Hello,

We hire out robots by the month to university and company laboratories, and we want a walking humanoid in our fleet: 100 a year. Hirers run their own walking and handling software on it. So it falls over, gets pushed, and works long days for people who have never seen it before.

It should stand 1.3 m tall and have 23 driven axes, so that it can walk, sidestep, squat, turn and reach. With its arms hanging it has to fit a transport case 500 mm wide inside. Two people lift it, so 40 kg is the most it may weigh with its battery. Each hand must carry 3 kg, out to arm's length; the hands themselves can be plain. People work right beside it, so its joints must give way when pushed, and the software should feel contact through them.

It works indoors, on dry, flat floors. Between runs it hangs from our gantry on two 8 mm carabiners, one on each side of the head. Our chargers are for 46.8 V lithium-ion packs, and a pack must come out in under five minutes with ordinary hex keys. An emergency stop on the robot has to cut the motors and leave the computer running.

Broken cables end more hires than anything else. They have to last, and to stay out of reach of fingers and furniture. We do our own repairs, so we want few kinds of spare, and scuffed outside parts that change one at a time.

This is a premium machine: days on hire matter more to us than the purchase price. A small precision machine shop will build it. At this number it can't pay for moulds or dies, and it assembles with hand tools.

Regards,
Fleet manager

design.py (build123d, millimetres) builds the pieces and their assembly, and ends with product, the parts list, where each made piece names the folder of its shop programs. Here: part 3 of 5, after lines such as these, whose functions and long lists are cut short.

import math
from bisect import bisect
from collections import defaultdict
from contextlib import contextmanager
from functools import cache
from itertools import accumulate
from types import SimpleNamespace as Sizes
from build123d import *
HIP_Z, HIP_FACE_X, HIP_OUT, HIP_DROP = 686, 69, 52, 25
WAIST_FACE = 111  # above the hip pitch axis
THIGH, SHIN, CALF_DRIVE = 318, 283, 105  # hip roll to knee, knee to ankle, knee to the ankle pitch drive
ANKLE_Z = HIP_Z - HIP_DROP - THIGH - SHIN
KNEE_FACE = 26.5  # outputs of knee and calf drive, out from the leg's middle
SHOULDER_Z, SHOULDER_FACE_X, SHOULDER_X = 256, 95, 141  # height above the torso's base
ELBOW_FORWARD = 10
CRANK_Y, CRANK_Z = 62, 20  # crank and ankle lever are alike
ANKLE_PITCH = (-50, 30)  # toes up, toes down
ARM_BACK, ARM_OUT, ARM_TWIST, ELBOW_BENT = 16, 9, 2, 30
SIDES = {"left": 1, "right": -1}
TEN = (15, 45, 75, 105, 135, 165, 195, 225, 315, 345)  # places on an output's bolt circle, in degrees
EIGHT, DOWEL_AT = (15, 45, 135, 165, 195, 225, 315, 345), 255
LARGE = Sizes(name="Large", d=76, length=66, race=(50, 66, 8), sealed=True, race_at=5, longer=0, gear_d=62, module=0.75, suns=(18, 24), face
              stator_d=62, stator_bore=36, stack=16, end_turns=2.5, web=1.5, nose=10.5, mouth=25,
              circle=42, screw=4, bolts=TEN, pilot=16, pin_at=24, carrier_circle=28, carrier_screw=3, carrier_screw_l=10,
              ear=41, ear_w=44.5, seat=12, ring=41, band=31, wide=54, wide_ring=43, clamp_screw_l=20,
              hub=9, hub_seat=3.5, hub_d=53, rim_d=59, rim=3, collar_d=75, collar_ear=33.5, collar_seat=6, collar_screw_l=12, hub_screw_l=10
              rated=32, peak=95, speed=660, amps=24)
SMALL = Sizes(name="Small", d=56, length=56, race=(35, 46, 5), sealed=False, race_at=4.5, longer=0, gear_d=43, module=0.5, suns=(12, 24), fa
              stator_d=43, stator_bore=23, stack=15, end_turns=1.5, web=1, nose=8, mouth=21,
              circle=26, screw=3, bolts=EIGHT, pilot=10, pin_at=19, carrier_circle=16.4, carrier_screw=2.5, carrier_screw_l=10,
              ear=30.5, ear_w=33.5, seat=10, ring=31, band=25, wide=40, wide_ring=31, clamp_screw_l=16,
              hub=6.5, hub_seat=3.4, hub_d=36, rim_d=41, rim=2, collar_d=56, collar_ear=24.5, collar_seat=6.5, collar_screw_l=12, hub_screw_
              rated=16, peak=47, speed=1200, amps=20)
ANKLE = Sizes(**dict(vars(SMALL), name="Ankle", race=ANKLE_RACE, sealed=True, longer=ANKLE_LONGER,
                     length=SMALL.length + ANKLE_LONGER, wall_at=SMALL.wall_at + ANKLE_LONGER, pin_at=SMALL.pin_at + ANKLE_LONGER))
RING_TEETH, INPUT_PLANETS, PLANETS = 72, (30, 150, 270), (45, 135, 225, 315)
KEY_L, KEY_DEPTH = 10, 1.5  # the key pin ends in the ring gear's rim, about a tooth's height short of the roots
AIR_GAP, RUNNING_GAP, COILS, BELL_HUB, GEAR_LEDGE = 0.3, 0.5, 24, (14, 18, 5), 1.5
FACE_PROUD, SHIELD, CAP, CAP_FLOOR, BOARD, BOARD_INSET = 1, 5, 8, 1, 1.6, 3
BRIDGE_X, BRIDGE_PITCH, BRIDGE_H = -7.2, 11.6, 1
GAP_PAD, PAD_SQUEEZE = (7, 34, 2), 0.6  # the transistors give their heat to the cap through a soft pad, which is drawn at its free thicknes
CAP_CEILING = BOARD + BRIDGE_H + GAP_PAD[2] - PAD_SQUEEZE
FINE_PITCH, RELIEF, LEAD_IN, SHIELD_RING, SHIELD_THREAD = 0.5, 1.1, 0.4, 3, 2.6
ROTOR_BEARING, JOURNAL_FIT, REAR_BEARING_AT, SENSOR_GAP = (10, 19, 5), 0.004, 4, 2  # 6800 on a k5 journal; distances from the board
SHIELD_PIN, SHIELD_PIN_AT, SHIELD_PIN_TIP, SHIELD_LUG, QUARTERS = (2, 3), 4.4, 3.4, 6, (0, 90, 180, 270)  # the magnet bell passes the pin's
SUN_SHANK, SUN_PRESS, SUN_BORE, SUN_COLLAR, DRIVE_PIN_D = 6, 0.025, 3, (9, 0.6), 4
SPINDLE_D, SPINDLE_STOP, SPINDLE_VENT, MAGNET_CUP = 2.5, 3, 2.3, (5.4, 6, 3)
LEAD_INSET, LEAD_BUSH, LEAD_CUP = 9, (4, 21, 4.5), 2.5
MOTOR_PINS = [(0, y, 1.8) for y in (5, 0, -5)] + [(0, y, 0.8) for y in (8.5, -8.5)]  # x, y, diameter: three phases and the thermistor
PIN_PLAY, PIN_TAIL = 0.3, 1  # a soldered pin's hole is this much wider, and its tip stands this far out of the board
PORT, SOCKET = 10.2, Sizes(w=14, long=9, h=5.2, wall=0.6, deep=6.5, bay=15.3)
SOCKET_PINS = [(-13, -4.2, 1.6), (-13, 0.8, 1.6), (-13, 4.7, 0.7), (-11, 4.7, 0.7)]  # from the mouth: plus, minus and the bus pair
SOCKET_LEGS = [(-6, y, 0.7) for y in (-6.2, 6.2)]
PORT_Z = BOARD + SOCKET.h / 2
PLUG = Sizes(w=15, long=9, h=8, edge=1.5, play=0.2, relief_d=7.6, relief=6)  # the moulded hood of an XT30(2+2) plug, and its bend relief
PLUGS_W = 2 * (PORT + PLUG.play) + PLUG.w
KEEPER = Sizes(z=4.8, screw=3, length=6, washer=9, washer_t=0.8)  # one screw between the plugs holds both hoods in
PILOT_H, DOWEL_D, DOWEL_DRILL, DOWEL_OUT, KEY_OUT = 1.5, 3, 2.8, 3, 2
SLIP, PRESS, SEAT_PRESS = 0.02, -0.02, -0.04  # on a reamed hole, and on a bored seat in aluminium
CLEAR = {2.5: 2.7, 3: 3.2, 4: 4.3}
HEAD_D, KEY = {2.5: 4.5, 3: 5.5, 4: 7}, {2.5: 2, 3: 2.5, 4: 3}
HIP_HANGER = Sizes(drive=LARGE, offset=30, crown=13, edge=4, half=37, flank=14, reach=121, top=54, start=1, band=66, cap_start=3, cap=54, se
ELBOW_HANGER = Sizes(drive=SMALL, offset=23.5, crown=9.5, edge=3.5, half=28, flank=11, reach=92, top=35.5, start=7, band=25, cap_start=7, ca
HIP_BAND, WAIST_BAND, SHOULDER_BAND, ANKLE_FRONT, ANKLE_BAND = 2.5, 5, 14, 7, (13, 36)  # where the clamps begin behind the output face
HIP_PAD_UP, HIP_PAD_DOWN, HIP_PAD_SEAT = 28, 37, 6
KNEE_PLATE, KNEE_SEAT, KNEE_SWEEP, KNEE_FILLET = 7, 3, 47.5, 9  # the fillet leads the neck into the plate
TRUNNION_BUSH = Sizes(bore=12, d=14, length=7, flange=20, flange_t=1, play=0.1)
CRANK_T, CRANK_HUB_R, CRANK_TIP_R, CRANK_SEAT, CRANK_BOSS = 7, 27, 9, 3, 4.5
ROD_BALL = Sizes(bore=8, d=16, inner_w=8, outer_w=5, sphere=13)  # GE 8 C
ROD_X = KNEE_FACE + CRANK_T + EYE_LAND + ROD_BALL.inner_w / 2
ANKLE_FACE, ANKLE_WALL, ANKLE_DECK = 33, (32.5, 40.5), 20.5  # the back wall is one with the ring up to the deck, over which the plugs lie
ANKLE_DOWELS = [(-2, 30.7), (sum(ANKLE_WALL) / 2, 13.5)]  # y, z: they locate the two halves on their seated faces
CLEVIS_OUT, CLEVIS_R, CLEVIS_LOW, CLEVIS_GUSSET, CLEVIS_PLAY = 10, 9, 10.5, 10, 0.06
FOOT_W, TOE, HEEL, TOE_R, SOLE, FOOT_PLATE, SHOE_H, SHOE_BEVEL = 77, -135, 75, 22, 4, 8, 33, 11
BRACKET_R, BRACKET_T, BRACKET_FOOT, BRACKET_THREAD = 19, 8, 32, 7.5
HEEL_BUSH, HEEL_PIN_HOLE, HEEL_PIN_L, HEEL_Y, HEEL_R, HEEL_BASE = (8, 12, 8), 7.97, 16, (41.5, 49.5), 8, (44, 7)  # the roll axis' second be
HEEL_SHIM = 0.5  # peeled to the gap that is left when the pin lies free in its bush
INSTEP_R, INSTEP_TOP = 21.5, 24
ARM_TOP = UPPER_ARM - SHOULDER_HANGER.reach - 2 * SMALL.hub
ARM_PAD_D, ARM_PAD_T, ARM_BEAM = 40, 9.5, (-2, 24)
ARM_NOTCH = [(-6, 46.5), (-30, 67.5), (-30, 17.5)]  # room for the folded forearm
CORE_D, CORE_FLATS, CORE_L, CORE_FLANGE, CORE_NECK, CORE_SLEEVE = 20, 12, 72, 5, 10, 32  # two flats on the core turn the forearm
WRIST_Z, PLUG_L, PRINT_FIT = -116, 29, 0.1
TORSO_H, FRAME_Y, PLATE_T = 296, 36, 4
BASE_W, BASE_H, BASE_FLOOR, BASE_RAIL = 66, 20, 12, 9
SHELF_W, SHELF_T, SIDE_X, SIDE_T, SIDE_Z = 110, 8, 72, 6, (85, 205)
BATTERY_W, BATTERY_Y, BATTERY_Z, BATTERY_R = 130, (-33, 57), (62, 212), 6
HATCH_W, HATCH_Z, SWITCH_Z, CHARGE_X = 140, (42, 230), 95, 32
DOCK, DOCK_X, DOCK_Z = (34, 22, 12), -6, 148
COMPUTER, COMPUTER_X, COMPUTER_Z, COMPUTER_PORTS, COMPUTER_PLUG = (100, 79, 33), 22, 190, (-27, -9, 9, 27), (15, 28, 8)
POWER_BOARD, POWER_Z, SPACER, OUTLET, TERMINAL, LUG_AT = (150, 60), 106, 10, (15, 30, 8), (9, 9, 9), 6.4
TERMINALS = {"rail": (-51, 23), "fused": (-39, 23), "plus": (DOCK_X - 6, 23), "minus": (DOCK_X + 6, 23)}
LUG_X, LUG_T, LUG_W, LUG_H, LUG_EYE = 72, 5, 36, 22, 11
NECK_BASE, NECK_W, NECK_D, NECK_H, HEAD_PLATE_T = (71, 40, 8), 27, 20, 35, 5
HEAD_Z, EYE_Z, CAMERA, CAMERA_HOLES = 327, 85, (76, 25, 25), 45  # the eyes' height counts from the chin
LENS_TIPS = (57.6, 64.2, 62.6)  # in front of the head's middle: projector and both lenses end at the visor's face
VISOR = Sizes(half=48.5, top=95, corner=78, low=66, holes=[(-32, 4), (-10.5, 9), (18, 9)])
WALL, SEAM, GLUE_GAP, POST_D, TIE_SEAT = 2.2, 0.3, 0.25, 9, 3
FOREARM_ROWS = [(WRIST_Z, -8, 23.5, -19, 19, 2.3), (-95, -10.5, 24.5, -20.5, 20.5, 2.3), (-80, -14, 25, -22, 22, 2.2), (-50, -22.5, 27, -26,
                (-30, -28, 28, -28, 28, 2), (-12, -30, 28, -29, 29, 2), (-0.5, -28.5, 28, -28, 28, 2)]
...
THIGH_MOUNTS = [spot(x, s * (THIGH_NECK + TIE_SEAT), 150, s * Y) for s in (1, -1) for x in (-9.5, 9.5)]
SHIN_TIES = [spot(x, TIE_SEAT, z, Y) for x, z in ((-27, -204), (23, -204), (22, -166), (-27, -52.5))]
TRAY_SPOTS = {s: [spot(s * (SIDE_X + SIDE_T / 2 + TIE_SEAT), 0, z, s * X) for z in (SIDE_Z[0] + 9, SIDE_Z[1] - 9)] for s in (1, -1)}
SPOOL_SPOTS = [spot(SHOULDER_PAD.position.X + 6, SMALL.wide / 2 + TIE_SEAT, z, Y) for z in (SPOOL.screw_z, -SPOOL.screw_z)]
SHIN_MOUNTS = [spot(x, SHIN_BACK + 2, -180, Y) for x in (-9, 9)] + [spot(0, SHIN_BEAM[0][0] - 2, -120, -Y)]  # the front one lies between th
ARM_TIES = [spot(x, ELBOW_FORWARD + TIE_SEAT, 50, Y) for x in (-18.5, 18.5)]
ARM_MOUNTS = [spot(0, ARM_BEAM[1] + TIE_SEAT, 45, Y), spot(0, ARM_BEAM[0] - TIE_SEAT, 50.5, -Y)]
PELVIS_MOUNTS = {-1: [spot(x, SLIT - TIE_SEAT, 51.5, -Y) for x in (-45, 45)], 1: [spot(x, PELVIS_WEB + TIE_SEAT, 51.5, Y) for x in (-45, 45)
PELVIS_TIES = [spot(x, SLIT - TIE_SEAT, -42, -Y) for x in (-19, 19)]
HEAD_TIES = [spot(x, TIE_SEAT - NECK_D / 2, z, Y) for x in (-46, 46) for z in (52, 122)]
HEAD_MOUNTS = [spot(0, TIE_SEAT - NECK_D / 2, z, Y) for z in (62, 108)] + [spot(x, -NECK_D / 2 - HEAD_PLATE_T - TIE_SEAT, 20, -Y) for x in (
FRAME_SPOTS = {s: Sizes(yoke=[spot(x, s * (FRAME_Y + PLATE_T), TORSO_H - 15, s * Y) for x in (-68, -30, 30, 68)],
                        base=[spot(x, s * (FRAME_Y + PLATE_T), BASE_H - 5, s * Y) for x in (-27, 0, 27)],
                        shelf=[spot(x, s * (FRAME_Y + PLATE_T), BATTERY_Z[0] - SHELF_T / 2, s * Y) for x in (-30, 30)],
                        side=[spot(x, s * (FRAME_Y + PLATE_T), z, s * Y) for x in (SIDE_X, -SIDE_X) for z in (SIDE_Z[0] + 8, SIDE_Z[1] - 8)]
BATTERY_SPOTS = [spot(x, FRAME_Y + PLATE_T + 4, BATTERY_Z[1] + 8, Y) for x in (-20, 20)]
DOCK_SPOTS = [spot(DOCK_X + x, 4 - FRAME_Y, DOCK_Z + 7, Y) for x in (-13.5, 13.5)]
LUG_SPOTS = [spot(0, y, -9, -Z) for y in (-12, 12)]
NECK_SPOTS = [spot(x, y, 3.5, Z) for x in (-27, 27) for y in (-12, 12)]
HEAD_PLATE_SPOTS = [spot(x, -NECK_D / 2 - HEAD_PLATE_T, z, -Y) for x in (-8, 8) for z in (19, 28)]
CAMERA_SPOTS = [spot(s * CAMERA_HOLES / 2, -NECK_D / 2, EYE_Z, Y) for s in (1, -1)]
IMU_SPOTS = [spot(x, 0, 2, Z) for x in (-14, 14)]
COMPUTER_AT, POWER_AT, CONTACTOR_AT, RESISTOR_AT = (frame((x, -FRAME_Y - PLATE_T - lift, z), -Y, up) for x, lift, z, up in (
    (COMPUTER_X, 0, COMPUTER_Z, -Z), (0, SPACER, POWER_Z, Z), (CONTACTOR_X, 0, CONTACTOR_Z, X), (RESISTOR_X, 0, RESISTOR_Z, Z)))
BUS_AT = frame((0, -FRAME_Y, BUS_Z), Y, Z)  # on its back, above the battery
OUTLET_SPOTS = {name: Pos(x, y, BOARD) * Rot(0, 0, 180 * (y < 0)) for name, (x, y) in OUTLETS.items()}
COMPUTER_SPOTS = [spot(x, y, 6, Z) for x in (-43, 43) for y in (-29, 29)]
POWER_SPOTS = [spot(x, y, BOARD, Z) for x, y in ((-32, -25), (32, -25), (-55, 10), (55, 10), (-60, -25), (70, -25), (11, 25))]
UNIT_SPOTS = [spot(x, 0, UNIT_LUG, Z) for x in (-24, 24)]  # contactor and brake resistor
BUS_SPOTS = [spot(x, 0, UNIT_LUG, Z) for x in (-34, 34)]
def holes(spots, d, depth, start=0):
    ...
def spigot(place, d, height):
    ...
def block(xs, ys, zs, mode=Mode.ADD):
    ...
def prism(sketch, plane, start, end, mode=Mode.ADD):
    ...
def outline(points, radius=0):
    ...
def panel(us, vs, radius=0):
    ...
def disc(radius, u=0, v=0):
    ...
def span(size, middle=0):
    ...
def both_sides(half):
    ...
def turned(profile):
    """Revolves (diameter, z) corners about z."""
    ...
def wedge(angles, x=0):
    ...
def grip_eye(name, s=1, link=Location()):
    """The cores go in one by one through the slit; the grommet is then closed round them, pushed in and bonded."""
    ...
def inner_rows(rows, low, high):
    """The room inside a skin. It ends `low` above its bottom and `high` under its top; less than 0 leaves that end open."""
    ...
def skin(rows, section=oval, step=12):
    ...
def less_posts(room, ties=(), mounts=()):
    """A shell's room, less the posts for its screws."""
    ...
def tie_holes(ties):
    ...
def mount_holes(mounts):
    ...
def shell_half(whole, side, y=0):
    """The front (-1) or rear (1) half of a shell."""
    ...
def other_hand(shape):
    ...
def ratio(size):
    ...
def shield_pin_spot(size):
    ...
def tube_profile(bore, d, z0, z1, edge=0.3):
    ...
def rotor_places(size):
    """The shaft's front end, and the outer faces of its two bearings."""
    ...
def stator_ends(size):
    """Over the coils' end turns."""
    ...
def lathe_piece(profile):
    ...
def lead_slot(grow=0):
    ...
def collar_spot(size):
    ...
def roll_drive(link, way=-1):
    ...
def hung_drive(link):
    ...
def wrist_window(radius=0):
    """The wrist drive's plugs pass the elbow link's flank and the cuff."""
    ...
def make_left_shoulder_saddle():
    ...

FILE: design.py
def make_right_shoulder_saddle():
    return other_hand(make_left_shoulder_saddle())


def tray_outline(grow=0):
    with BuildSketch(mode=Mode.PRIVATE) as sketch:
        add(disc(TRAY.r + grow, 0, SHOULDER_Z))
        add(panel((TRAY.front - grow, TRAY.r + grow), (TRAY.low, SHOULDER_Z)))
        fillet(sketch.vertices().sort_by_distance((TRAY.front, SHOULDER_Z - TRAY.r))[0], TRAY.blend - grow)
    return sketch.sketch


def make_left_cable_tray():
    """The arm's cable hangs in it in one bight, which rolls up and down as the spool winds; its round head keeps the cable on the spool."""
    floor, rim = TRAY.x
    with BuildPart() as part:
        prism(tray_outline(TRAY.wall), Plane.YZ, floor - TRAY.wall, rim)
        prism(tray_outline(), Plane.YZ, floor, rim, Mode.SUBTRACT)
        with BuildSketch(Plane.YZ.offset(floor)):  # the head's wall goes on under the spool, as a lip
            add(disc(TRAY.r + TRAY.wall, 0, SHOULDER_Z))
            add(disc(TRAY.r, 0, SHOULDER_Z), mode=Mode.SUBTRACT)
            add(panel((TRAY.lip, 50), (0, SHOULDER_Z)), mode=Mode.INTERSECT)
        extrude(amount=rim - floor)
        block((0, floor), span(100), (TRAY.floor, TORSO_H), Mode.SUBTRACT)
        prism(disc(SMALL.ring + SEAM, 0, SHOULDER_Z), Plane.YZ, 0, floor, Mode.SUBTRACT)
        prism(outline([(rim, TRAY.floor), (rim, TORSO_H), (TRAY.top, TORSO_H)]), Plane.XZ, -50, 50, Mode.SUBTRACT)
        prism(panel(*TRAY.notch), Plane.YZ, 0, rim, Mode.SUBTRACT)  # the cable comes in from the pitch drive
        for place in TRAY_SPOTS[1]:
            prism(disc(POST_D / 2, 0, place.position.Z), Plane.YZ, SIDE_X + SIDE_T / 2, floor)
        mount_holes(TRAY_SPOTS[1])
        grip_eye("shoulder pitch start")
    return part.part


def make_right_cable_tray():
    return other_hand(make_left_cable_tray())


def make_left_cable_spool():
    """It turns with the arm round the pitch drive's housing, in the torso's side; its bracket reaches over the coupling to the pitch link."""
    (inner, outer), pad, seat = (x - SHOULDER_X for x in SPOOL.x), SHOULDER_PAD.position.X, SMALL.wide / 2
    bore, (low, high) = SMALL.d / 2 + SEAM, SPOOL.strap
    with BuildPart(mode=Mode.PRIVATE) as bracket:
        prism(outline([(outer - SPOOL.wall, low), (pad + WALL, low), (pad + WALL, high), (outer + GRIP_L + WALL, high), (outer + GRIP_L, 0), (outer - SPOOL.wall, 0)]), Plane.XZ, -bore - WALL, -bore)
        grip_eye("shoulder pitch end")
        block(span(200), (-50, bore), span(100), Mode.SUBTRACT)  # the collar's halves slide in before it
        block((pad, pad + WALL), (seat, bore), SPOOL.strap)
        block((pad, pad + SPOOL.foot[0]), (seat, seat + TIE_SEAT), span(SPOOL.foot[1]))
        prism(disc(SHOULDER_CAP.r + SEAM), Plane.XZ, -50, 0, Mode.SUBTRACT)
        prism(disc(SPOOL.hubs), Plane.YZ, pad, 0, Mode.SUBTRACT)  # the coupling's hubs pass it as the arm is fitted
        mount_holes(SPOOL_SPOTS)
    with BuildPart() as part:
        with BuildSketch(Plane.YZ.offset(outer)):  # the cable leaves through a notch in the outer flange
            Circle(SPOOL.r)
            add(wedge(SPOOL.notch), mode=Mode.SUBTRACT)
        extrude(amount=-SPOOL.wall)
        prism(disc(bore + SPOOL.wall), Plane.YZ, inner, outer)
        prism(disc(SPOOL.r), Plane.YZ, inner, inner + SPOOL.wall)
        add(bracket.part)
        prism(disc(bore), Plane.YZ, inner, pad, Mode.SUBTRACT)
    return part.part


def make_right_cable_spool():
    return other_hand(make_left_cable_spool())


def make_left_elbow_guide():
    """Bonded to the elbow cap. It covers the bight of the wrist's cable behind the elbow, and has a window for the plugs."""
    guide = ELBOW_GUIDE
    side, plugs = guide.x[0], ELBOW_HANGER.offset + CAP - SMALL.length - PORT_Z
    with BuildPart() as part:
        prism(disc(ELBOW_CAP.r + GUIDE_WALL), Plane.YZ, side, guide.foot)
        block(span(100), (ELBOW_FORWARD, guide.y), span(2 * guide.foot_z), Mode.INTERSECT)
        prism(outline([(guide.root, -guide.foot_z), (guide.y, guide.z[0]), (guide.y, guide.wall_z), (guide.root, guide.foot_z)]), Plane.YZ, side, side + WALL)
        with BuildSketch(Plane.XZ.offset(-guide.y)) as roof:
            add(panel(guide.x, guide.z))
            fillet(roof.vertices().group_by(Axis.X)[-1], 16)
            add(panel((side, guide.rib_x), (guide.wall_z, guide.z[1])), mode=Mode.SUBTRACT)
        extrude(amount=-GUIDE_WALL)
        prism(outline(ELBOW_RIB), Plane.YZ, guide.rib_x, guide.rib_x + WALL)
        for name in ("shoulder yaw end", "elbow start"):
            grip_eye(name)
        prism(disc(ELBOW_CAP.r + GRIP_PLAY), Plane.YZ, side, 0, Mode.SUBTRACT)
        prism(panel(span(KEEPER.washer + 1.6, plugs), span(PLUGS_W + 2 * SEAM), 1), Plane.XZ, -60, 0, Mode.SUBTRACT)
    return part.part


def make_right_elbow_guide():
    return other_hand(make_left_elbow_guide())


def foot_outline(inset=0):
    return panel(span(FOOT_W - 2 * inset), (TOE + inset, HEEL - inset), TOE_R - inset)


def shoe_body(inset):
    top = SHOE_H - ANKLE_Z
    with BuildPart(mode=Mode.PRIVATE) as part:
        prism(foot_outline(inset), Plane.XY, PLATE_Z, top - inset)
        chamfer(part.edges().group_by(Axis.Z)[-1], SHOE_BEVEL - 0.6 * inset)
    return part.part


def make_shoe():
    with BuildPart(mode=Mode.PRIVATE) as room:
        add(shoe_body(WALL))
        holes(SHOE_SPOTS, 8, 40, TIE_SEAT)
    with BuildPart() as part:
        add(shoe_body(0))
        add(room.part, mode=Mode.SUBTRACT)
        prism(panel(span(52), (-ANKLE_FACE - BRACKET_T - 0.5, HEEL_Y[1] + 4.5), 3), Plane.XY, -45, 0, Mode.SUBTRACT)
        prism(disc(35), Plane.YZ, -50, 50, Mode.SUBTRACT)  # room for the fork as the foot rolls
        holes(SHOE_SPOTS, 2.3, 11)
    return part.part


def make_sole():
    with BuildPart() as part:
        prism(foot_outline(), Plane.XY, 0, SOLE)
        holes([Pos(0, 0, ANKLE_Z) * p for p in SHOE_SPOTS], 7, 20, -15)  # the shoe's screws are reached through these
    return part.part


def make_instep_cover():
    front, low = ANKLE_FACE + BRACKET_T, SHOE_H - ANKLE_Z + SEAM
    with BuildPart() as part:
        prism(disc(INSTEP_R, 0, INSTEP_TOP - INSTEP_R), Plane.XZ, ANKLE_FACE + 1, front + 4)
        prism(panel(span(2 * INSTEP_R), (low, INSTEP_TOP - INSTEP_R)), Plane.XZ, ANKLE_FACE + 1, front + 4)
        fillet([e for e in part.edges().group_by(Axis.Y)[0] if e.center().Z > low + 1], 1.5)
        prism(outline(both_sides([(27, 16), (20, 26), (7, 35)]), 1), Plane.XZ, ANKLE_FACE + 1, ANKLE_FACE + 4)  # brow over the drive
        prism(disc(BRACKET_R + SEAM), Plane.XZ, ANKLE_FACE, front, Mode.SUBTRACT)
        prism(panel(span(2 * (BRACKET_R + SEAM)), (-40, 0)), Plane.XZ, ANKLE_FACE, front, Mode.SUBTRACT)
        mount_holes(INSTEP_SPOTS)
    return part.part


@cache
def arm_shell():
    radius, low = SMALL.d / 2, 26
    with BuildPart(mode=Mode.PRIVATE) as room:
        prism(disc(radius - WALL, 0, ELBOW_FORWARD), Plane.XY, low, ARM_TOP - WALL)
        prism(outline([(y + 1.4 * WALL, z) for y, z in ARM_NOTCH]), Plane.YZ, -40, 40, Mode.SUBTRACT)
    with BuildPart(mode=Mode.PRIVATE) as part:
        prism(disc(radius, 0, ELBOW_FORWARD), Plane.XY, low, ARM_TOP)
        prism(outline(ARM_NOTCH, 2), Plane.YZ, -40, 40, Mode.SUBTRACT)
        add(less_posts(room.part, ARM_TIES, ARM_MOUNTS), mode=Mode.SUBTRACT)
        holes([ARM_PAD], ARM_PAD_D + 2 * SEAM, 5)
        prism(disc(SMALL.ring + 0.6), Plane.YZ, -40, 40, Mode.SUBTRACT)
        for s in (1, -1):
            block((s * (ELBOW_HANGER.offset - 0.5), s * 40), (-30, ELBOW_FORWARD), (0, 43), Mode.SUBTRACT)
        tie_holes(ARM_TIES)
        mount_holes(ARM_MOUNTS)
    return part.part


def make_arm_front():
    return shell_half(arm_shell(), -1, ELBOW_FORWARD)


def make_arm_back():
    return shell_half(arm_shell(), 1, ELBOW_FORWARD)


def make_left_cuff():
    link = ELBOW_HANGER
    end = link.reach - link.start - link.band - SEAM
    with BuildPart() as part:
        for radius, half, mode in ((SMALL.ring, SMALL.ring, Mode.ADD), (SMALL.d / 2 + SEAM, link.half, Mode.SUBTRACT)):
            prism(disc(radius, 0, -link.offset), Plane.XZ, link.top, end, mode)
            prism(panel(span(2 * half), (-link.offset, 10)), Plane.XZ, link.top, end, mode)
        block(span(80), (-80, 0), (3, 20), Mode.SUBTRACT)
        prism(wrist_window(2), Plane.YZ, 0, 40, Mode.SUBTRACT)
        block((0, 40), (SMALL.length - CAP - link.reach + 1, 0), (-link.offset, 10), Mode.SUBTRACT)  # it slides on past the drive cap's tongue
        block(*CUFF_ARM)  # it carries the eye past the plugs
        grip_eye("elbow end", link=ELBOW_DRIVES[1].inverse())
        mount_holes(CUFF_SPOTS)
    return part.part


def make_right_cuff():
    return other_hand(make_left_cuff())


def wrist_plug(grow=0):
    return panel(span(16 + 2 * grow, HAND_SPOTS[0].position.X), span(26 + 2 * grow), 3)


@cache
def make_left_forearm():
    with BuildPart(mode=Mode.PRIVATE) as room:
        add(skin(inner_rows(FOREARM_ROWS, CORE_SPOTS[1].position.Z + 10 - WRIST_Z, 4)))
        holes([Location()], CORE_SLEEVE, CORE_L, CORE_NECK + 1)
        holes(CORE_SPOTS[:1], POST_D + 2, 30, -30)
    with BuildPart() as part:
        add(skin(FOREARM_ROWS))
        add(room.part, mode=Mode.SUBTRACT)
        holes([Location()], SMALL.hub_d + SEAM, CORE_NECK)
        with BuildSketch():  # the screws draw one flat of this socket tight
            Circle(CORE_D / 2 + PRINT_FIT)
            add(panel(span(2 * CORE_D), (-CORE_FLATS / 2 - 2 * PRINT_FIT, CORE_FLATS / 2)), mode=Mode.INTERSECT)
        extrude(amount=-CORE_L - 1, mode=Mode.SUBTRACT)
        prism(wrist_plug(PRINT_FIT), Plane.XY, WRIST_Z - 1, WRIST_Z + PLUG_L + 1, Mode.SUBTRACT)
        mount_holes(CORE_SPOTS + HAND_SPOTS)
        holes(CORE_SPOTS + HAND_SPOTS, 3.4, 8)
    return part.part


def make_right_forearm():
    return other_hand(make_left_forearm())


def finger(joints):
    """Straight links between round knuckles, with a crease at each."""
    with BuildPart(mode=Mode.PRIVATE) as part:
        for (*start, r0), (*end, r1) in zip(joints, joints[1:]):
            run = Vector(end) - Vector(start)
            with Locations(Plane(start, x_dir=Y.cross(run), z_dir=run)):
                Cone(r0 - CREASE, r1 - CREASE, run.length, align=ABOVE)
                with Locations((0, 0, run.length)):
                    Sphere(r1)
    return part.part


@cache
def make_left_hand():
    with BuildPart() as part:
        add(skin(PALM_ROWS, step=8))
        for joints in FINGERS:
            add(finger(joints))
        prism(wrist_plug(), Plane.XY, WRIST_Z - 2, WRIST_Z + PLUG_L)
        chamfer(part.edges().group_by(Axis.Z)[-1], 1)
        holes(HAND_SPOTS, 2.3, 15)
    return part.part


def make_right_hand():
    return other_hand(make_left_hand())


# ================================================================ bought parts, by their outer sizes
def make_tube(bore, d, z0, z1, edge=0.3):
    return lathe_piece(tube_profile(bore, d, z0, z1, edge))


def make_pin(d, length):
    return lathe_piece([(0, 0), (d - 0.6, 0), (d, 0.3), (d, length - 0.3), (d - 0.6, length), (0, length)])


def make_screw(d, length, button=False):
    head = [(1.75 * d, 0), (1.75 * d, 0.1 * d), (1.4 * d, 0.35 * d), (0.8 * d, 0.55 * d)] if button else [(HEAD_D[d], 0), (HEAD_D[d], 0.9 * d), (HEAD_D[d] - 0.2 * d, d)]
    top = head[-1][1]
    with BuildPart() as part:
        turned([(0, -length), (0.8 * d, -length), (d, 0.1 * d - length), (d, 0), *head, (0, top)])
        with BuildSketch(Plane.XY.offset(top)):
            RegularPolygon((2 * d / 3 if button else KEY[d]) / 2, 6, major_radius=False)
        extrude(amount=-0.55 * top, mode=Mode.SUBTRACT)
    return part.part


def make_tapping_screw(length):
    with BuildPart() as part:
        turned([(0, -length), (0.6, -length), (2.9, 2.3 - length), (2.9, 0), (5.5, 0), (5.5, 1.4), (3.6, 2.4), (0, 2.4)])
        for a, b in ((3, 0.7), (0.7, 3)):
            block(span(a), span(b), (1.1, 3), Mode.SUBTRACT)
    return part.part


def make_race(size, inner):
    bore, d, width = size.race
    middle = (bore + d) / 2
    return make_tube(*((bore, middle - 0.05) if inner else (middle + 0.05, d)), -size.race_at - width, -size.race_at)


def make_bearing_ring(bearing, inner):
    bore, d, width = bearing
    return make_tube(*((bore, bore + 2.9) if inner else (bore + 3, d)), 0, width)


def key_spot(size):
    """The key pin's inner end."""
    return spot(0, size.gear_d / 2 - KEY_DEPTH, -size.pin_at, Y)


def make_ring_gear(size):
    bore, d, low, top = RING_TEETH * size.module, size.gear_d - 0.06, -size.wall_at, -size.race_at - size.race[2] - 2
    with BuildPart() as part:
        turned([(bore, top), (d, top), (d, low + GEAR_LEDGE + 0.4), (d - 0.8, low + GEAR_LEDGE), (d - 2.4, low + GEAR_LEDGE), (d - 2.4, low), (bore, low)])
        holes([key_spot(size)], DOWEL_D, KEY_L, -KEY_L)
    return part.part

def make_carrier(size):
    """Both stages' planets at their pitch circles, in a cage with four drive pins."""
    top, low, ring = -size.race_at - size.race[2], RUNNING_GAP - size.wall_at, RING_TEETH * size.module
    first, second = (teeth * size.module for teeth in size.suns)
    with BuildPart() as part:
        turned([(3.6, top), (size.race[0] + 4, top), (size.race[0] + 4, top - 1.5), (ring - 2, top - 1.5), (ring - 2, low + size.faces[0]), (3.6, low + size.faces[0])])
        places = around((ring + second) / 2, PLANETS, top - 2)
        holes(places, (ring - second) / 2 + 1.2, size.faces[1])
        with Locations(*places):
            Cylinder((ring - second) / 4 - 0.2, size.faces[1], align=BELOW)
        with Locations(*around((ring + first) / 2, INPUT_PLANETS, low)):
            Cylinder((ring - first) / 4 - 0.2, size.faces[0], align=ABOVE)
        with Locations(*around(size.carrier_circle, PLANETS, top)):
            Cylinder(DRIVE_PIN_D / 2, 6, align=ABOVE)
        holes([Pos(p.position.X, p.position.Y, top) for p in carrier_spots(size)], size.carrier_screw, 6)
    return part.part


def make_sun(size):
    (seat, shoulder, _), d, shank = rotor_places(size), size.suns[0] * size.module, SUN_SHANK + SUN_PRESS
    top, end, collar, step = seat + size.faces[0] + 0.7, shoulder + 2, SUN_COLLAR[0], seat + SUN_COLLAR[1]
    return lathe_piece([(SUN_BORE, top), (d, top), (d, step), (collar, step), (collar, seat), (shank, seat), (shank, end + 0.4), (SUN_SHANK - 0.6, end), (SUN_BORE, end)])


def make_stator(size):
    """Stack and end turns; the rear ones are potted to a flat face, which is bonded to the end shield."""
    (front, rear), bore, d, turns, shield = stator_ends(size), size.stator_bore, size.stator_d, size.end_turns, CAP - size.length + SHIELD
    with BuildPart() as part:
        turned([(bore, front - turns), (bore + 4, front - turns), (bore + 4, front), (d - 2, front), (d - 2, front - turns), (d, front - turns), (d, rear + turns),
                (d - 2, rear + turns), (d - 2, shield), (bore + 0.8, shield), (bore, shield + LEAD_IN)])
        with Locations(*around(d, [360 * (k + 0.5) / COILS for k in range(COILS)], front)):
            Box(1.6, 1.2, 30, align=BELOW, mode=Mode.SUBTRACT)
    return part.part


def make_magnet_ring(size):
    """A steel bell with the magnets inside its rim."""
    front, (seat, hub, long), d, bore = rotor_places(size)[0], BELL_HUB, size.d - 6 - 2 * RUNNING_GAP, size.stator_d + 2 * AIR_GAP
    web, stack = front - size.web, stator_ends(size)[0] - size.end_turns
    return lathe_piece([(seat - 0.03, front), (d - 1, front), (d, front - 0.5), (d, stack - size.stack), (bore, stack - size.stack), (bore, stack),
                        (d - 2 * size.web, stack), (d - 2 * size.web, web), (hub, web), (hub, front - long), (seat + 0.6, front - long), (seat - 0.03, front - long + 0.3)])


def make_encoder_ring():
    """Its hub bears on the rear bearing's inner ring."""
    high = REAR_BEARING_AT - SENSOR_GAP
    return lathe_piece([(9.2, 0), (12.5, 0), (12.5, 0.5), (16, 0.5), (16, high), (8.55, high), (8.55, 0.3)])


def make_magnet_cup():
    (d, high, deep), bore = MAGNET_CUP, SPINDLE_D + 0.03
    return lathe_piece([(bore + 0.6, 0), (d, 0), (d, high), (0, high), (0, deep), (bore, deep), (bore, 0.3)])


def make_lead_bush():
    """Its five pins pass through the driver board; the motor's leads are soldered into their cups."""
    with BuildPart() as part:
        prism(lead_slot(0.08), Plane.XY, -SHIELD, LEAD_BUSH[2] - SHIELD)
        for x, y, d in MOTOR_PINS:
            prism(disc(d / 2, x, y), Plane.XY, -SHIELD, BOARD + PIN_TAIL)
            holes([Pos(x, y, LEAD_CUP - SHIELD)], d + 0.1, LEAD_CUP)
    return part.part


def make_gap_pad():
    with BuildPart() as part:
        Box(*GAP_PAD, align=BELOW)
    return part.part


def socket_opening(play=0):
    """Two cut corners key it."""
    y, z = SOCKET.w / 2 - SOCKET.wall - play, SOCKET.h / 2 - SOCKET.wall - play
    return outline([(-y, -z), (y - 1, -z), (y, 1 - z), (y, z - 1), (y - 1, z), (-y, z)])


def make_socket():
    """Its mouth is at x = 0; the contacts inside it are left out."""
    middle, tip = SOCKET.h / 2, -BOARD - PIN_TAIL
    with BuildPart() as part:
        block((-SOCKET.long, 0), span(SOCKET.w), (0, SOCKET.h))
        prism(Pos(0, middle) * socket_opening(), Plane.YZ, -SOCKET.deep, 0, Mode.SUBTRACT)
        for (x, y, d), z in zip(SOCKET_PINS, (middle, middle, middle + 1, middle - 1)):
            prism(disc(d / 2, x, y), Plane.XY, tip, z)
            block((x - 0.6 * d, -SOCKET.long), span(1.2 * d, y), span(d, z))
        for x, y, d in SOCKET_LEGS:
            prism(disc(d / 2, x, y), Plane.XY, tip, 0)
    return part.part


def relief_spot(out):
    """Where the bend relief stands on a plug's hood: behind it (X) or on top (Z)."""
    return spot(PLUG.long / 2 * (1 + out.X), 0, PLUG.h / 2 * out.Z, out)


def make_plug(out=None):
    with BuildPart() as part:
        prism(panel(span(PLUG.w), span(PLUG.h), PLUG.edge), Plane.YZ, 0, PLUG.long)
        prism(socket_opening(0.05), Plane.YZ, 0.5 - SOCKET.deep, 0)
        chamfer(part.edges().group_by(Axis.X)[0], LEAD_IN)
        if out:
            spigot(relief_spot(out), PLUG.relief_d, PLUG.relief)
    return part.part


def make_keeper():
    with BuildPart() as part:
        with Locations((0, 0, KEEPER.washer_t)):
            add(make_screw(KEEPER.screw, KEEPER.length, button=True))
        Cylinder(KEEPER.washer / 2, KEEPER.washer_t, align=ABOVE)
    return part.part


def make_rod_ball(inner):
    ball = ROD_BALL
    with BuildPart() as part:
        if inner:
            Sphere(ball.sphere / 2)
            Box(20, 20, ball.inner_w, mode=Mode.INTERSECT)
            Cylinder((ball.bore + SLIP) / 2, 20, mode=Mode.SUBTRACT)
        else:
            Cylinder(ball.d / 2, ball.outer_w)
            Sphere(ball.sphere / 2 + 0.03, mode=Mode.SUBTRACT)
    return part.part


def make_trunnion_bush():
    b = TRUNNION_BUSH
    return lathe_piece([(b.bore + 1, 0), (b.flange, 0), (b.flange, b.flange_t), (b.d, b.flange_t), (b.d, b.length - 0.5), (b.d - 0.4, b.length), (b.bore, b.length), (b.bore, 0.5)])


def make_heel_shim():
    with BuildPart() as part:
        block(span(HEEL_BASE[0]), HEEL_Y, (PLATE_Z + FOOT_PLATE, PLATE_Z + FOOT_PLATE + HEEL_SHIM))
        holes(HEEL_SPOTS, 4.5, 20)
    return part.part


def make_outlet():
    """Socket and plug, mated; the cable leaves toward +y."""
    with BuildPart() as part:
        prism(panel(span(OUTLET[0]), (0, OUTLET[2]), 1), Plane.XZ, -OUTLET[1], 0)
    return part.part


def make_terminal():
    with BuildPart() as part:
        Box(*TERMINAL, align=ABOVE)
        spigot(Pos(0, 0, TERMINAL[2]), 7, 2.5)
    return part.part


def make_battery():
    with BuildPart() as part:
        prism(panel(span(BATTERY_W), BATTERY_Z, BATTERY_R), Plane.XZ, -BATTERY_Y[1], -BATTERY_Y[0])
        block(span(60), (FRAME_Y + PLATE_T, FRAME_Y + PLATE_T + 4), (BATTERY_Z[1] - 1, BATTERY_Z[1] + 14))
        holes(BATTERY_SPOTS, 4.5, 4)
        prism(panel(span(80), span(22, BATTERY_Z[1] - 25), 8), Plane.XZ, -BATTERY_Y[1], 12 - BATTERY_Y[1], Mode.SUBTRACT)  # grip
        block(span(DOCK[0] + 1, DOCK_X), (-FRAME_Y, DOCK[2] - FRAME_Y), span(DOCK[1] + 1, DOCK_Z), Mode.SUBTRACT)  # contacts
        prism(disc(6, 0, SWITCH_Z), Plane.XZ, -BATTERY_Y[1] - 5, -BATTERY_Y[1])  # main switch
        holes([spot(CHARGE_X, BATTERY_Y[1], SWITCH_Z, Y)], 12, 10)  # charging socket
    return part.part


def make_cable_clip(d):
    with BuildPart() as part:
        block(span(7), (-4, CLIP_REACH), (-TIE_SEAT, 0))
        prism(disc(d / 2 + CLIP_WALL, CLIP_REACH, CLIP_LIFT), Plane.YZ, *span(7))
        prism(disc(d / 2, CLIP_REACH, CLIP_LIFT), Plane.YZ, *span(7), Mode.SUBTRACT)
        holes([Location()], CLEAR[3], TIE_SEAT)
    return part.part


def make_grip_grommet(lead):
    return make_tube(lead.bore, lead.grommet, *span(GRIP_L))


def make_trunk_grommet():
    with BuildPart() as part:
        Cylinder(TRUNK.grommet / 2, GRIP_L)
        holes(around(TRUNK.circle, THIRDS, GRIP_L / 2), LEG_LEAD.bore, GRIP_L)
    return part.part


def make_dock():
    with BuildPart() as part:
        for width, height in ((DOCK[0], 4), (DOCK[0] - 16, DOCK[2])):
            prism(panel(span(width, DOCK_X), span(DOCK[1], DOCK_Z), 2), Plane.XZ, FRAME_Y - height, FRAME_Y)
        chamfer(part.edges().group_by(Axis.Y)[-1], 1)
        holes(DOCK_SPOTS, 3.4, 4)
    return part.part


def make_computer():
    w, h, top = COMPUTER
    with BuildPart() as part:
        prism(panel(span(w), span(h), 3), Plane.XY, 4.4, 6)
        with Locations(*COMPUTER_SPOTS):
            Cylinder(3.5, 6, align=BELOW)
        block(span(70), (-10, 35), (6, 14))
        for x in range(-27, 28, 6):
            block(span(1.5, x), (-7, 32), (14, top - 7))
        prism(panel(span(58), (-7, 32), 3), Plane.XY, top - 7, top)
        prism(disc(17, 0, 12.5), Plane.XY, top - 5, top, Mode.SUBTRACT)
        for x in COMPUTER_PORTS:  # supply and USB sockets, with their plugs in
            block(span(COMPUTER_PLUG[0] + 1, x), (-h / 2, 17 - h / 2), (6, 20))
            block(span(COMPUTER_PLUG[0], x), (-h / 2 - COMPUTER_PLUG[1], -h / 2), span(COMPUTER_PLUG[2], 13))
        holes(COMPUTER_SPOTS, CLEAR[3], 6)
    return part.part


def make_module(size, spots):
    """A closed unit with a screw lug at each end."""
    with BuildPart() as part:
        prism(panel(span(size[0]), span(size[1]), 2), Plane.XY, 0, spots[0].position.Z)
        prism(panel(span(size[0] - 16), span(size[1]), 1), Plane.XY, 0, size[2])
        holes(spots, CLEAR[3], 6)
    return part.part


def make_camera():
    w, h, deep = CAMERA
    back = NECK_D / 2 + HEAD_PLATE_T + SPACER
    with BuildPart() as part:
        prism(panel(span(w), span(h, EYE_Z), 8), Plane.XZ, back, back + deep)
        for (x, d), tip in zip(VISOR.holes, LENS_TIPS):
            spigot(spot(x, -back - deep, EYE_Z, -Y), d - 2 * SEAM, tip - back - deep)
            holes([spot(x, -tip, EYE_Z, -Y)], d / 2, 0.3)
        holes(CAMERA_SPOTS, 3, 6.5, HEAD_PLATE_T + SPACER)
    return part.part


def make_stop_button():
    return lathe_piece([(0, 20), (20, 20), (29, 16), (29, 11), (14, 9), (14, 5), (22, 4), (22, 0), (16, 0), (16, -11), (14.5, -11), (14.5, -22), (0, -22)])


# ================================================================ assembly: where each copy lies, what it moves with, and its turn in the order
PLACES, BODIES = defaultdict(list), defaultdict(list)
JOINS, JOINTS, COUPLES, LOOPS, DRIVES, TOOLS, ORDER, SOCKETS, FRAMES = [], [], [], [], [], [], [[]], {}, {}


def way(place, direction=Z):
    return [round(v, 6) for v in (place * Pos(direction)).position - place.position]


def point(place, *xyz):
    return [round(v, 4) for v in (place * Pos(*xyz) if xyz else place).position]


def on_side(spots, s):
    return [Pos((s - 1) * p.position.X, 0, 0) * p for p in spots]


def copy_of(piece, body, place):
    PLACES[piece].append(place)
    BODIES[body].append(f"{piece}-{len(PLACES[piece])}")
    return BODIES[body][-1]


def step(names, side, travel):
    ORDER[-1].append({"put": list(names), "from": side, "travel": travel} if ORDER[-1] else {"put": list(names)})
    return names


def put(piece, body, place, side=Z, travel=60):
    """Fits one copy, which comes from `side` of its own frame."""
    return step([copy_of(piece, body, place)], way(place, side), travel)[0]


def put_unit(parts, place, side=Z, travel=60):
    return step([copy_of(piece, body, at[0] if at else place) for piece, body, *at in parts], way(place, side), travel)


def screws(piece, body, place, spots, travel=30):
    return step([copy_of(piece, body, place * s) for s in spots], way(place * spots[0]), travel)


def join(how, *pairs):
    JOINS.extend([a, b, how] for a, b in pairs)


@contextmanager
def group(name, **coming):
    """What is built aside, and then comes to the robot as one."""
    ORDER.append([])
    yield
    steps = ORDER.pop()
    ORDER[-1] += [{"group": name, "steps": steps}, {"put": ["@" + name], **{k.rstrip("_"): v for k, v in coming.items()}}]


def fit_drive(name, size, at, output, socket, fixed, moving, axis, travel=None, joint=None):
    """Builds one drive and lays it into its saddle. `output` is the frame of its flange, `socket` the way its sockets look."""
    n, rotor, joint = (SMALL if size is ANKLE else size).name, name + " rotor", joint or name
    inward = Pos(0, 0, -size.longer)  # gears and motor lie behind the wider bearing
    rear = Location(Plane(point(at, 0, 0, CAP - size.length), x_dir=socket, z_dir=way(at, -Z)))
    (_, front, back), bearing = rotor_places(size), [("Rotor bearing outer", fixed), ("Rotor bearing inner", rotor)]
    with group(name + " drive", from_=way(at, -Y), travel=90):
        case = put(f"{size.name} housing", fixed, at)
        stop = put("Dowel 2x3", fixed, at * shield_pin_spot(size) * Pos(0, 0, -SHIELD_PIN_TIP))
        ring, carrier = put_unit([(f"{n} ring gear", fixed), (f"{n} carrier", moving, output * inward)], at * inward)
        key = put(f"Dowel 3x{KEY_L}", fixed, at * key_spot(size))
        outer, inner = put_unit([(f"{size.name} outer race", fixed), (f"{size.name} inner race", moving)], at)
        put(f"{n} bearing ring", fixed, at)
        plate = put(f"{size.name} flange", moving, output)
        screws(f"Screw M{size.carrier_screw}x{size.carrier_screw_l}", moving, output, carrier_spots(size))
        dowel = put("Dowel 3x8", moving, output * around(size.circle, [DOWEL_AT], DOWEL_OUT - 8)[0])
        with group(name + " motor", from_=way(at, -Z), travel=60):  # the end shield's rim is set in thermal paste
            shield = put(f"{n} end shield", fixed, rear)
            bush = put("Lead bush", fixed, rear * lead_place(size))
            stator = put(f"{n} stator", fixed, at * inward)
            with group(rotor, from_=way(at), travel=60):  # pressed together on the bench, each part against its shoulder
                shaft = put(f"{n} rotor shaft", rotor, at * inward)
                magnets = put(f"{n} magnet ring", rotor, at * inward)
                sun = put(f"{n} sun", rotor, at * inward)
                front_outer, front_inner = put_unit(bearing, at * Pos(0, 0, front - ROTOR_BEARING[2]), -Z)
            rear_outer, rear_inner = put_unit(bearing, at * Pos(0, 0, back), -Z)
            target = put("Rotor encoder ring", rotor, rear * Pos(0, 0, -REAR_BEARING_AT))
        put(f"{n} shield ring", fixed, rear)
        spindle = put(f"{n} encoder spindle", moving, at * inward * Pos(0, 0, -SPINDLE_STOP), -Z, 70)
        magnet = put("Output encoder magnet", moving, rear * Pos(0, 0, -SENSOR_GAP - MAGNET_CUP[1]))
        with group(name + " board", from_=way(rear), travel=30):  # it goes over the lead bush's five pins, which are then soldered from above
            board = put(f"{n} driver board", fixed, rear)
            sockets = screws("Drive socket", fixed, rear, socket_places(size))
        with group(name + " cap", from_=way(rear), travel=30):
            cap = put(f"{n} drive cap", fixed, rear)
            pad = put("Thermal pad", fixed, rear * Pos(BRIDGE_X, 0, CAP_CEILING), -Z, 20)
        screws("Screw M2.5x10", fixed, rear, cap_posts(size, CAP_POSTS, CAP_SEAT))
    join("press", (key, case), (stop, case), (inner, plate), (dowel, plate), (sun, shaft), (magnets, shaft), (front_inner, shaft), (rear_inner, shaft), (bush, shield))
    join("glue", (ring, case), (stator, shield), (front_outer, shield), (rear_outer, shield), (target, shaft), (spindle, plate), (magnet, spindle), (pad, cap))
    join("solder", *((pins, board) for pins in (bush, *sockets)))
    JOINTS.append({"name": joint, "type": "hinge", "on": fixed, "moves": moving, "at": point(at), "axis": axis, **({"range": list(travel)} if travel else {})})
    JOINTS.append({"name": rotor, "type": "hinge", "on": fixed, "moves": rotor, "at": point(at, 0, 0, front), "axis": axis})
    COUPLES.append({"follows": rotor, "drive": joint, "ratio": ratio(size), "between": [sun, carrier], "unit": True})
    DRIVES.append({"joint": name, "by": [stator, magnets], "rated": size.rated, "peak": size.peak, "speed": size.speed, "brake": False})
    SOCKETS[name] = Sizes(body=fixed, rear=rear, size=size, plugs={})
    return case


def port_y(drive, toward):
    return math.copysign(PORT, Vector(way(SOCKETS[drive].rear, Y)).dot(toward))


def fit_plugs(drive, first="Straight plug", second="Straight plug", toward=Z):
    """Fills both sockets of a drive, the one that lies `toward` that side with the `first`, and screws the keeper in."""
    socket, y = SOCKETS[drive], port_y(drive, toward)
    socket.plugs = {y: first, -y: second}
    for y, piece in socket.plugs.items():
        put(piece, socket.body, socket.rear * Pos(socket.size.mouth, y, PORT_Z), X, 40)
    screws("Plug keeper", socket.body, socket.rear, [keeper_spot(socket.size)])


def close_clamp(size, at, start, width, body, link, case):
    cap = put(f"{size.name} {'clamp' if width == size.band else 'wide'} cap", body, at * Pos(0, 0, -start), -Y)
    screws(f"Screw M{size.screw}x{size.clamp_screw_l}", body, at, clamp_spots(size, start, width))
    join("clamp", (cap, case), (link, case))
    return cap


def fit_motor_cap(piece, cap, drive):
    socket = SOCKETS[drive]
    name = put(piece, socket.body, socket.rear, Z, 35)
    screws("Button screw M3x8", socket.body, socket.rear, motor_cap_spots(cap), 36 if cap in (SHOULDER_CAP, HIP_CAP) else 22)
    return name


def body_of(link, s):
    return link if link in FRAMES else f"{'left' if s > 0 else 'right'} {link}"


def fit_grip(name, s, holder, side=Z):
    link, lead = GRIPS[name][:2]
    body = body_of(link, s)
    at = FRAMES[body] * grip_spot(name, s) * Rot(0, 0, TRUNK_TURNS.get(name, 0))
    join("glue", (put(lead.piece, body, at, side, GRIP_L + 1), f"{holder}-{len(PLACES[holder])}"))


def fit_guide(piece, body, seat, s, *grips):
    """Bonds a cable guide to its seat, and its two grommets into it."""
    join("glue", (put(piece, body, FRAMES[body], Y, 40), seat))
    for name in grips:
        fit_grip(name, s, piece)


def coupled_output(size, pad):
    return pad * Pos(0, 0, 2 * size.hub) * Rot(0, 180, 0)


def fit_hub(size, body, face, link=None):
    if link:
        join("press", (put(f"Dowel 3x{size.hub_dowel_l}", body, face * around(size.circle, [DOWEL_AT], -DOWEL_OUT)[0]), link))
    hub = put(f"{size.name} coupling hub", body, face)
    screws(f"Screw M{size.screw}x{size.hub_screw_l}", body, face, around(size.circle, size.bolts, size.hub_seat))
    return hub


def close_coupling(size, body, pad, hubs):
    halves = [pad * Pos(0, 0, size.hub) * Rot(0, 0, a) for a in (0, 180)]
    for half in [put(f"{size.name} collar half", body, at, Y, 35) for at in halves]:
        join("clamp", *((half, hub) for hub in hubs))
    for at in halves:
        screws(f"Screw M{size.screw}x{size.collar_screw_l}", body, at, [collar_spot(size)], 20)


def fit_hanger(piece, link, body, face):
    name = put(piece, body, face)
    screws(f"Screw M{link.drive.screw}x{link.screw_l}", body, face, around(link.drive.circle, TEN, link.seat))
    return name


def fit_shells(front, back, body, at, mounts, ties):
    for shell, side in ((back, 1), (front, -1)):
        put(shell, body, at, side * Y, 80)
        if some := [m for m in mounts if way(m)[1] == side]:
            screws("Button screw M3x8", body, at, some)
    for side in (-1, 1):
        if some := [t for t in ties if way(t)[1] == side]:
            screws("Tapping screw", body, at, some)


def build_pelvis():
    at = FRAMES["pelvis"] = Pos(0, 0, HIP_Z)
    FRAMES["torso"] = at * Pos(0, 0, WAIST_FACE + 2 * LARGE.hub)
    link = put("Pelvis frame", "pelvis", at)
    for side, s in SIDES.items():
        drive = at * HIP_DRIVES[s]
        case = fit_drive(f"{side} hip pitch", LARGE, drive, at * frame((s * HIP_FACE_X, 0, 0), s * X, Z), Y, "pelvis", f"{side} hip", [1, 0, 0], (-154, 154))
        close_clamp(LARGE, drive, HIP_BAND, LARGE.band, "pelvis", link, case)
        fit_plugs(f"{side} hip pitch")
    case = fit_drive("waist", LARGE, at * WAIST_DRIVE, coupled_output(LARGE, FRAMES["torso"] * TORSO_PAD), Y, "pelvis", "torso", [0, 0, 1], (-155, 155))
    close_clamp(LARGE, at * WAIST_DRIVE, WAIST_BAND, LARGE.band, "pelvis", link, case)
    fit_plugs("waist", "End plug", toward=-X)
    fit_shells("Pelvis front", "Pelvis back", "pelvis", at, PELVIS_MOUNTS[1], PELVIS_TIES)
    screws("Button screw M3x8", "pelvis", at, PELVIS_MOUNTS[-1])
    fit_grip("waist end", 1, "Pelvis back", -Z)
    for s in (1, -1):
        fit_grip("hip pitch start", s, "Pelvis back")


def build_thigh(side, s):
    hip, yoke, thigh, shin = (f"{side} {b}" for b in ("hip", "hip yoke", "thigh", "shin"))
    centre = FRAMES[hip] = FRAMES[yoke] = Pos(s * (HIP_FACE_X + HIP_OUT), 0, HIP_Z - HIP_DROP)
    knee = FRAMES[thigh] = FRAMES[shin] = centre * Pos(0, 0, -THIGH)
    at, face, pad = centre * Rot(0, 0, 90 - s * 90), centre * frame((0, -HIP_HANGER.offset, 0), -Y, Z), knee * THIGH_PAD
    link = put("Hip pitch link", hip, at, X)
    screws("Screw M4x14", hip, at * HIP_PAD, around(LARGE.circle, EIGHT, HIP_PAD_SEAT), 70)
    drive = at * roll_drive(HIP_HANGER, -s)
    case = fit_drive(f"{side} hip roll", LARGE, drive, face, -Z, hip, yoke, [0, -s, 0], (-30, 170))
    close_clamp(LARGE, drive, HIP_ROLL_BAND, LARGE.wide, hip, link, case)
    fit_plugs(f"{side} hip roll", "Angled plug", "Angled plug")
    fit_motor_cap(f"{side.title()} hip cap", HIP_CAP, f"{side} hip roll")
    for name in ("hip pitch end", "hip roll start"):
        fit_grip(name, s, f"{side.title()} hip cap")
    link, drive = fit_hanger("Hip roll link", HIP_HANGER, yoke, face), face * hung_drive(HIP_HANGER)
    case = fit_drive(f"{side} hip yaw", LARGE, drive, coupled_output(LARGE, pad), Y, yoke, thigh, [0, 0, s], (-158, 158))
    cap = close_clamp(LARGE, drive, HIP_HANGER.cap_start, LARGE.wide, yoke, link, case)
    fit_guide(f"{side.title()} hip cable saddle", yoke, cap, s, *HIP_SADDLE.grips)
    fit_plugs(f"{side} hip yaw")
    hubs = [fit_hub(LARGE, thigh, coupled_output(LARGE, pad))]
    with group(thigh, from_=[0, 0, -1], travel=30):
        link = put("Thigh frame", thigh, knee)
        hubs.append(fit_hub(LARGE, thigh, pad, link))
    close_coupling(LARGE, thigh, pad if s < 0 else coupled_output(LARGE, pad), hubs)
    drive = knee * KNEE_DRIVES[s]
    case = fit_drive(f"{side} knee", LARGE, drive, drive, Z, thigh, shin, [1, 0, 0], (0, 165))
    close_clamp(LARGE, drive, LEG_BAND, LARGE.band, thigh, link, case)
    fit_plugs(f"{side} knee")
    fit_motor_cap("Leg motor cap", LEG_CAP, f"{side} knee")
    put("Cable clamp", thigh, knee * clip_spot("thigh", s), Z, 40)
    screws("Button screw M3x8", thigh, knee, [clip_spot("thigh", s)], 40)
    fit_shells(f"{side.title()} thigh front", f"{side.title()} thigh back", thigh, knee, THIGH_MOUNTS, on_side(THIGH_TIES, s))
    fit_grip("hip yaw end", s, f"{side.title()} thigh back", -Z)

def build_shin(side, s):
    shin, crank, rod, ankle, foot = (f"{side} {b}" for b in ("shin", "crank", "rod", "ankle", "foot"))
    knee = FRAMES[shin]
    low = FRAMES[ankle] = knee * Pos(0, 0, -SHIN)
    drive, crank_face = knee * CALF_DRIVES[s], knee * frame((s * KNEE_FACE, 0, -CALF_DRIVE), s * X, Vector(0, CRANK_Y, CRANK_Z).normalized())
    with group(shin, from_=[s, 0, 0], travel=90):
        link = put("Shin frame", shin, knee)
        case = fit_drive(f"{side} ankle pitch", LARGE, drive, crank_face, Y, shin, crank, [1, 0, 0], joint=f"{side} ankle crank")
        join("clamp", (link, case), (put(f"{side.title()} knee link", shin, knee), case))
        screws("Screw M4x20", shin, drive, clamp_spots(LARGE, LEG_BAND, LARGE.band))
    screws("Screw M4x10", shin, knee * KNEE_DRIVES[s], around(LARGE.circle, TEN, KNEE_SEAT))
    fit_plugs(f"{side} ankle pitch")
    fit_motor_cap("Leg motor cap", LEG_CAP, f"{side} ankle pitch")
    put("Cable clamp", shin, knee * clip_spot("shin", s), Z, 40)
    screws("Button screw M3x8", shin, knee, [clip_spot("shin", s)], 40)
    fit_shells(f"{side.title()} shin front", f"{side.title()} shin back", shin, knee, SHIN_MOUNTS, on_side(SHIN_TIES, s))
    fit_grip("ankle start", s, f"{side.title()} shin back")
    arm = put("Crank", crank, crank_face)
    screws("Screw M4x10", crank, crank_face, around(LARGE.circle, TEN, CRANK_SEAT))
    with group(ankle, from_=[0, -1, 0], travel=100):
        clevis = put("Ankle saddle", ankle, low)
        join("press", *((dowel, clevis) for dowel in screws("Dowel 3x8", ankle, low, [spot(8 - DOWEL_OUT, y, z, -X) for y, z in ANKLE_DOWELS])))
        case = fit_drive(f"{side} ankle roll", ANKLE, low * ANKLE_DRIVE, low * FOOT_FACE, Z, ankle, foot, [0, -s, 0], (-20, 20))
        bush = put("Heel bush", ankle, low * HEEL_AXIS, Z, 30)
        cap = put("Ankle strap", ankle, low, -X)
        join("clamp", (clevis, case), (cap, case), (clevis, bush), (cap, bush))
        screws("Screw M3x16", ankle, low * ANKLE_DRIVE, clamp_spots(ANKLE, *ANKLE_BAND))  # the seated ear's are tightened first
        fit_plugs(f"{side} ankle roll", "Angled plug", "End plug", -s * X)
        put("Ankle cable clamp", ankle, low * clip_spot("ankle", s), Z, 40)
        screws("Button screw M3x8", ankle, low, [clip_spot("ankle", s)])
        for name, t in SIDES.items():
            with group(f"{ankle} {name} cheek", from_=[t, 0, 0], travel=30):
                cheek = put(f"{name.title()} cheek", shin, low)
                join("press", (put("Trunnion bush", shin, low * spot(t * (SMALL.ring + TRUNNION_BUSH.play), 0, 0, t * X), -Z, 20), cheek))
    for t in (1, -1):
        screws("Screw M4x10", shin, knee, CHEEK_SPOTS[t])
    eye, pin = low * Pos(0, CRANK_Y, CRANK_Z), knee * Pos(s * ROD_X, CRANK_Y, CRANK_Z - CALF_DRIVE)
    with group(rod, from_=[0, 1, 0], travel=50):
        link = put(f"{side.title()} rod", rod, eye)
        for at, body in ((eye, ankle), (pin, crank)):
            join("press", (put_unit([("Rod eye ring", rod), ("Rod eye ball", body)], at * spot(0, 0, 0, s * X))[0], link))
    for at, body, holder in ((pin * spot(s * ROD_BALL.inner_w / 2, 0, 0, s * X), crank, arm), (eye * spot(-CLEVIS_OUT, 0, 0, -X), ankle, clevis)):
        join("press", (put("Rod pin", body, at * Pos(0, 0, -2 * CLEVIS_OUT), -Z, 25), holder))
        put("Button screw M5x8", body, at, Z, 20)
    JOINTS.append({"name": f"{side} ankle pitch", "type": "hinge", "on": shin, "moves": ankle, "at": point(low), "axis": [1, 0, 0], "range": list(ANKLE_PITCH)})
    JOINTS.append({"name": f"{side} crank pin", "type": "hinge", "on": crank, "moves": rod, "at": point(pin), "axis": [1, 0, 0]})
    LOOPS.append({"between": [rod, ankle], "at": point(eye), "axis": [1, 0, 0]})
    with group(f"{side} heel", from_=[0, 1, 0], travel=40):
        join("press", (put("Heel bracket", foot, low), put("Heel pin", foot, low * HEEL_AXIS, Z, 20)))
    with group(foot, path=[[0, -4, 0], [0, 0, -24], [0, -140, 0]]):
        plate = put("Foot plate", foot, low)
        put("Foot bracket", foot, low)
        screws("Screw M4x12", foot, low, BRACKET_SPOTS)
        put("Heel shim", foot, low)
        put("Shoe", foot, low, Z, 90)
        screws("Tapping screw", foot, low, SHOE_SPOTS)
        join("glue", (put("Sole", foot, low * Pos(0, 0, -ANKLE_Z), -Z), plate))
    screws("Screw M3x10", foot, low * FOOT_FACE, around(SMALL.circle, EIGHT, 4))
    ORDER[-1].append({"put": [copy_of("Screw M4x14", foot, low * p) for p in HEEL_SPOTS], "path": [[0, 0, 32], [0, 80, 0]]})
    put("Instep cover", foot, low, -Y)
    screws("Button screw M3x8", foot, low, INSTEP_SPOTS)


def shoulder_frame(s):
    return FRAMES["torso"] * Pos(s * SHOULDER_X, 0, SHOULDER_Z) * Rot(ARM_BACK, 0, 0)


def build_torso():
    body, at = "torso", FRAMES["torso"]
    top, head = at * Pos(0, 0, TORSO_H), at * Pos(0, 0, HEAD_Z)
    hubs = [fit_hub(LARGE, body, coupled_output(LARGE, at * TORSO_PAD))]
    with group("torso frame", from_=[0, 0, 1], travel=30):
        link = put("Shoulder yoke", body, at)
        for side, s in SIDES.items():
            put("Lifting lug", body, top * Pos(s * LUG_X, 0, 0))
            screws("Screw M3x16", body, top * Pos(s * LUG_X, 0, 0), LUG_SPOTS)
            drive, output = at * SHOULDER_DRIVES[s], coupled_output(SMALL, shoulder_frame(s) * Rot(0, 90 - s * 90, 0) * SHOULDER_PAD)
            case = fit_drive(f"{side} shoulder pitch", SMALL, drive, output, Y, body, f"{side} shoulder", [1, 0, 0], (-160 - ARM_BACK, 160 - ARM_BACK))
            close_clamp(SMALL, drive, SHOULDER_BAND, SMALL.band, body, link, case)
        put("Front plate", body, at, -Y)
        screws("Screw M4x10", body, at, FRAME_SPOTS[-1].yoke)
        put("Bus board", body, at * BUS_AT)
        screws("Screw M3x8", body, at * BUS_AT, BUS_SPOTS)
        base = put("Torso base", body, at, Y)
        screws("Screw M4x10", body, at, FRAME_SPOTS[-1].base)
        hubs.append(fit_hub(LARGE, body, at * TORSO_PAD, base))
        put("Inertial sensor", body, at * Pos(0, 0, BASE_FLOOR))
        screws("Button screw M3x8", body, at * Pos(0, 0, BASE_FLOOR), IMU_SPOTS)
        put("Battery shelf", body, at, Y)
        screws("Screw M3x10", body, at, FRAME_SPOTS[-1].shelf)
        for s in (1, -1):
            put("Side plate", body, at * Pos(s * SIDE_X, 0, 0), Y)
        screws("Screw M3x10", body, at, FRAME_SPOTS[-1].side)
        put("Back plate", body, at, Y)
        screws("Screw M4x10", body, at, FRAME_SPOTS[1].yoke + FRAME_SPOTS[1].base)
        screws("Screw M3x10", body, at, FRAME_SPOTS[1].shelf + FRAME_SPOTS[1].side)
    close_coupling(LARGE, body, at * TORSO_PAD, hubs)
    for side, s in SIDES.items():
        put(f"{side.title()} cable tray", body, at, s * X, 40)
        screws("Button screw M3x8", body, at, TRAY_SPOTS[s])
        fit_grip("shoulder pitch start", s, f"{side.title()} cable tray")
    put("Pack connector", body, at, Y, 100)
    screws("Screw M3x8", body, at, DOCK_SPOTS)
    for s, plate in ((-1, "Front plate-1"), (1, "Back plate-1")):
        join("glue", (put("Cable grommet", body, at * Pos(0, s * (FRAME_Y + PLATE_T / 2), 0), s * Y), plate))
    for unit, place in (("Contactor", CONTACTOR_AT), ("Brake resistor", RESISTOR_AT)):
        put(unit, body, at * place)
        screws("Screw M3x8", body, at * place, UNIT_SPOTS)
    put("Computer", body, at * COMPUTER_AT)
    screws("Screw M3x10", body, at * COMPUTER_AT, COMPUTER_SPOTS)
    screws("Spacer", body, at * POWER_AT * Pos(0, 0, -BOARD - SPACER), POWER_SPOTS)
    with group("power board", from_=[0, -1, 0], travel=60):
        board = put("Power board", body, at * POWER_AT)
        plugs = screws("Chain outlet", body, at * POWER_AT, list(OUTLET_SPOTS.values()))
        plugs = plugs + screws("Board terminal", body, at * POWER_AT, [Pos(x, y, BOARD) for x, y in TERMINALS.values()])
        join("solder", *((plug, board) for plug in plugs))
    screws("Screw M3x16", body, at * POWER_AT, POWER_SPOTS)
    put("Neck", body, top)
    screws("Screw M4x10", body, top, NECK_SPOTS)
    put("Head plate", body, top, -Y)
    screws("Screw M3x10", body, top, HEAD_PLATE_SPOTS)
    screws("Spacer", body, head, [p * Pos(0, 0, -HEAD_PLATE_T) * Rot(180, 0, 0) for p in CAMERA_SPOTS])
    put("Camera", body, head, -Y)
    screws("Screw M3x20", body, head, CAMERA_SPOTS)
    fit_shells("Face shell", "Head back", body, head, HEAD_MOUNTS, HEAD_TIES)
    join("glue", (put("Visor", body, head, -Y), "Face shell-1"))
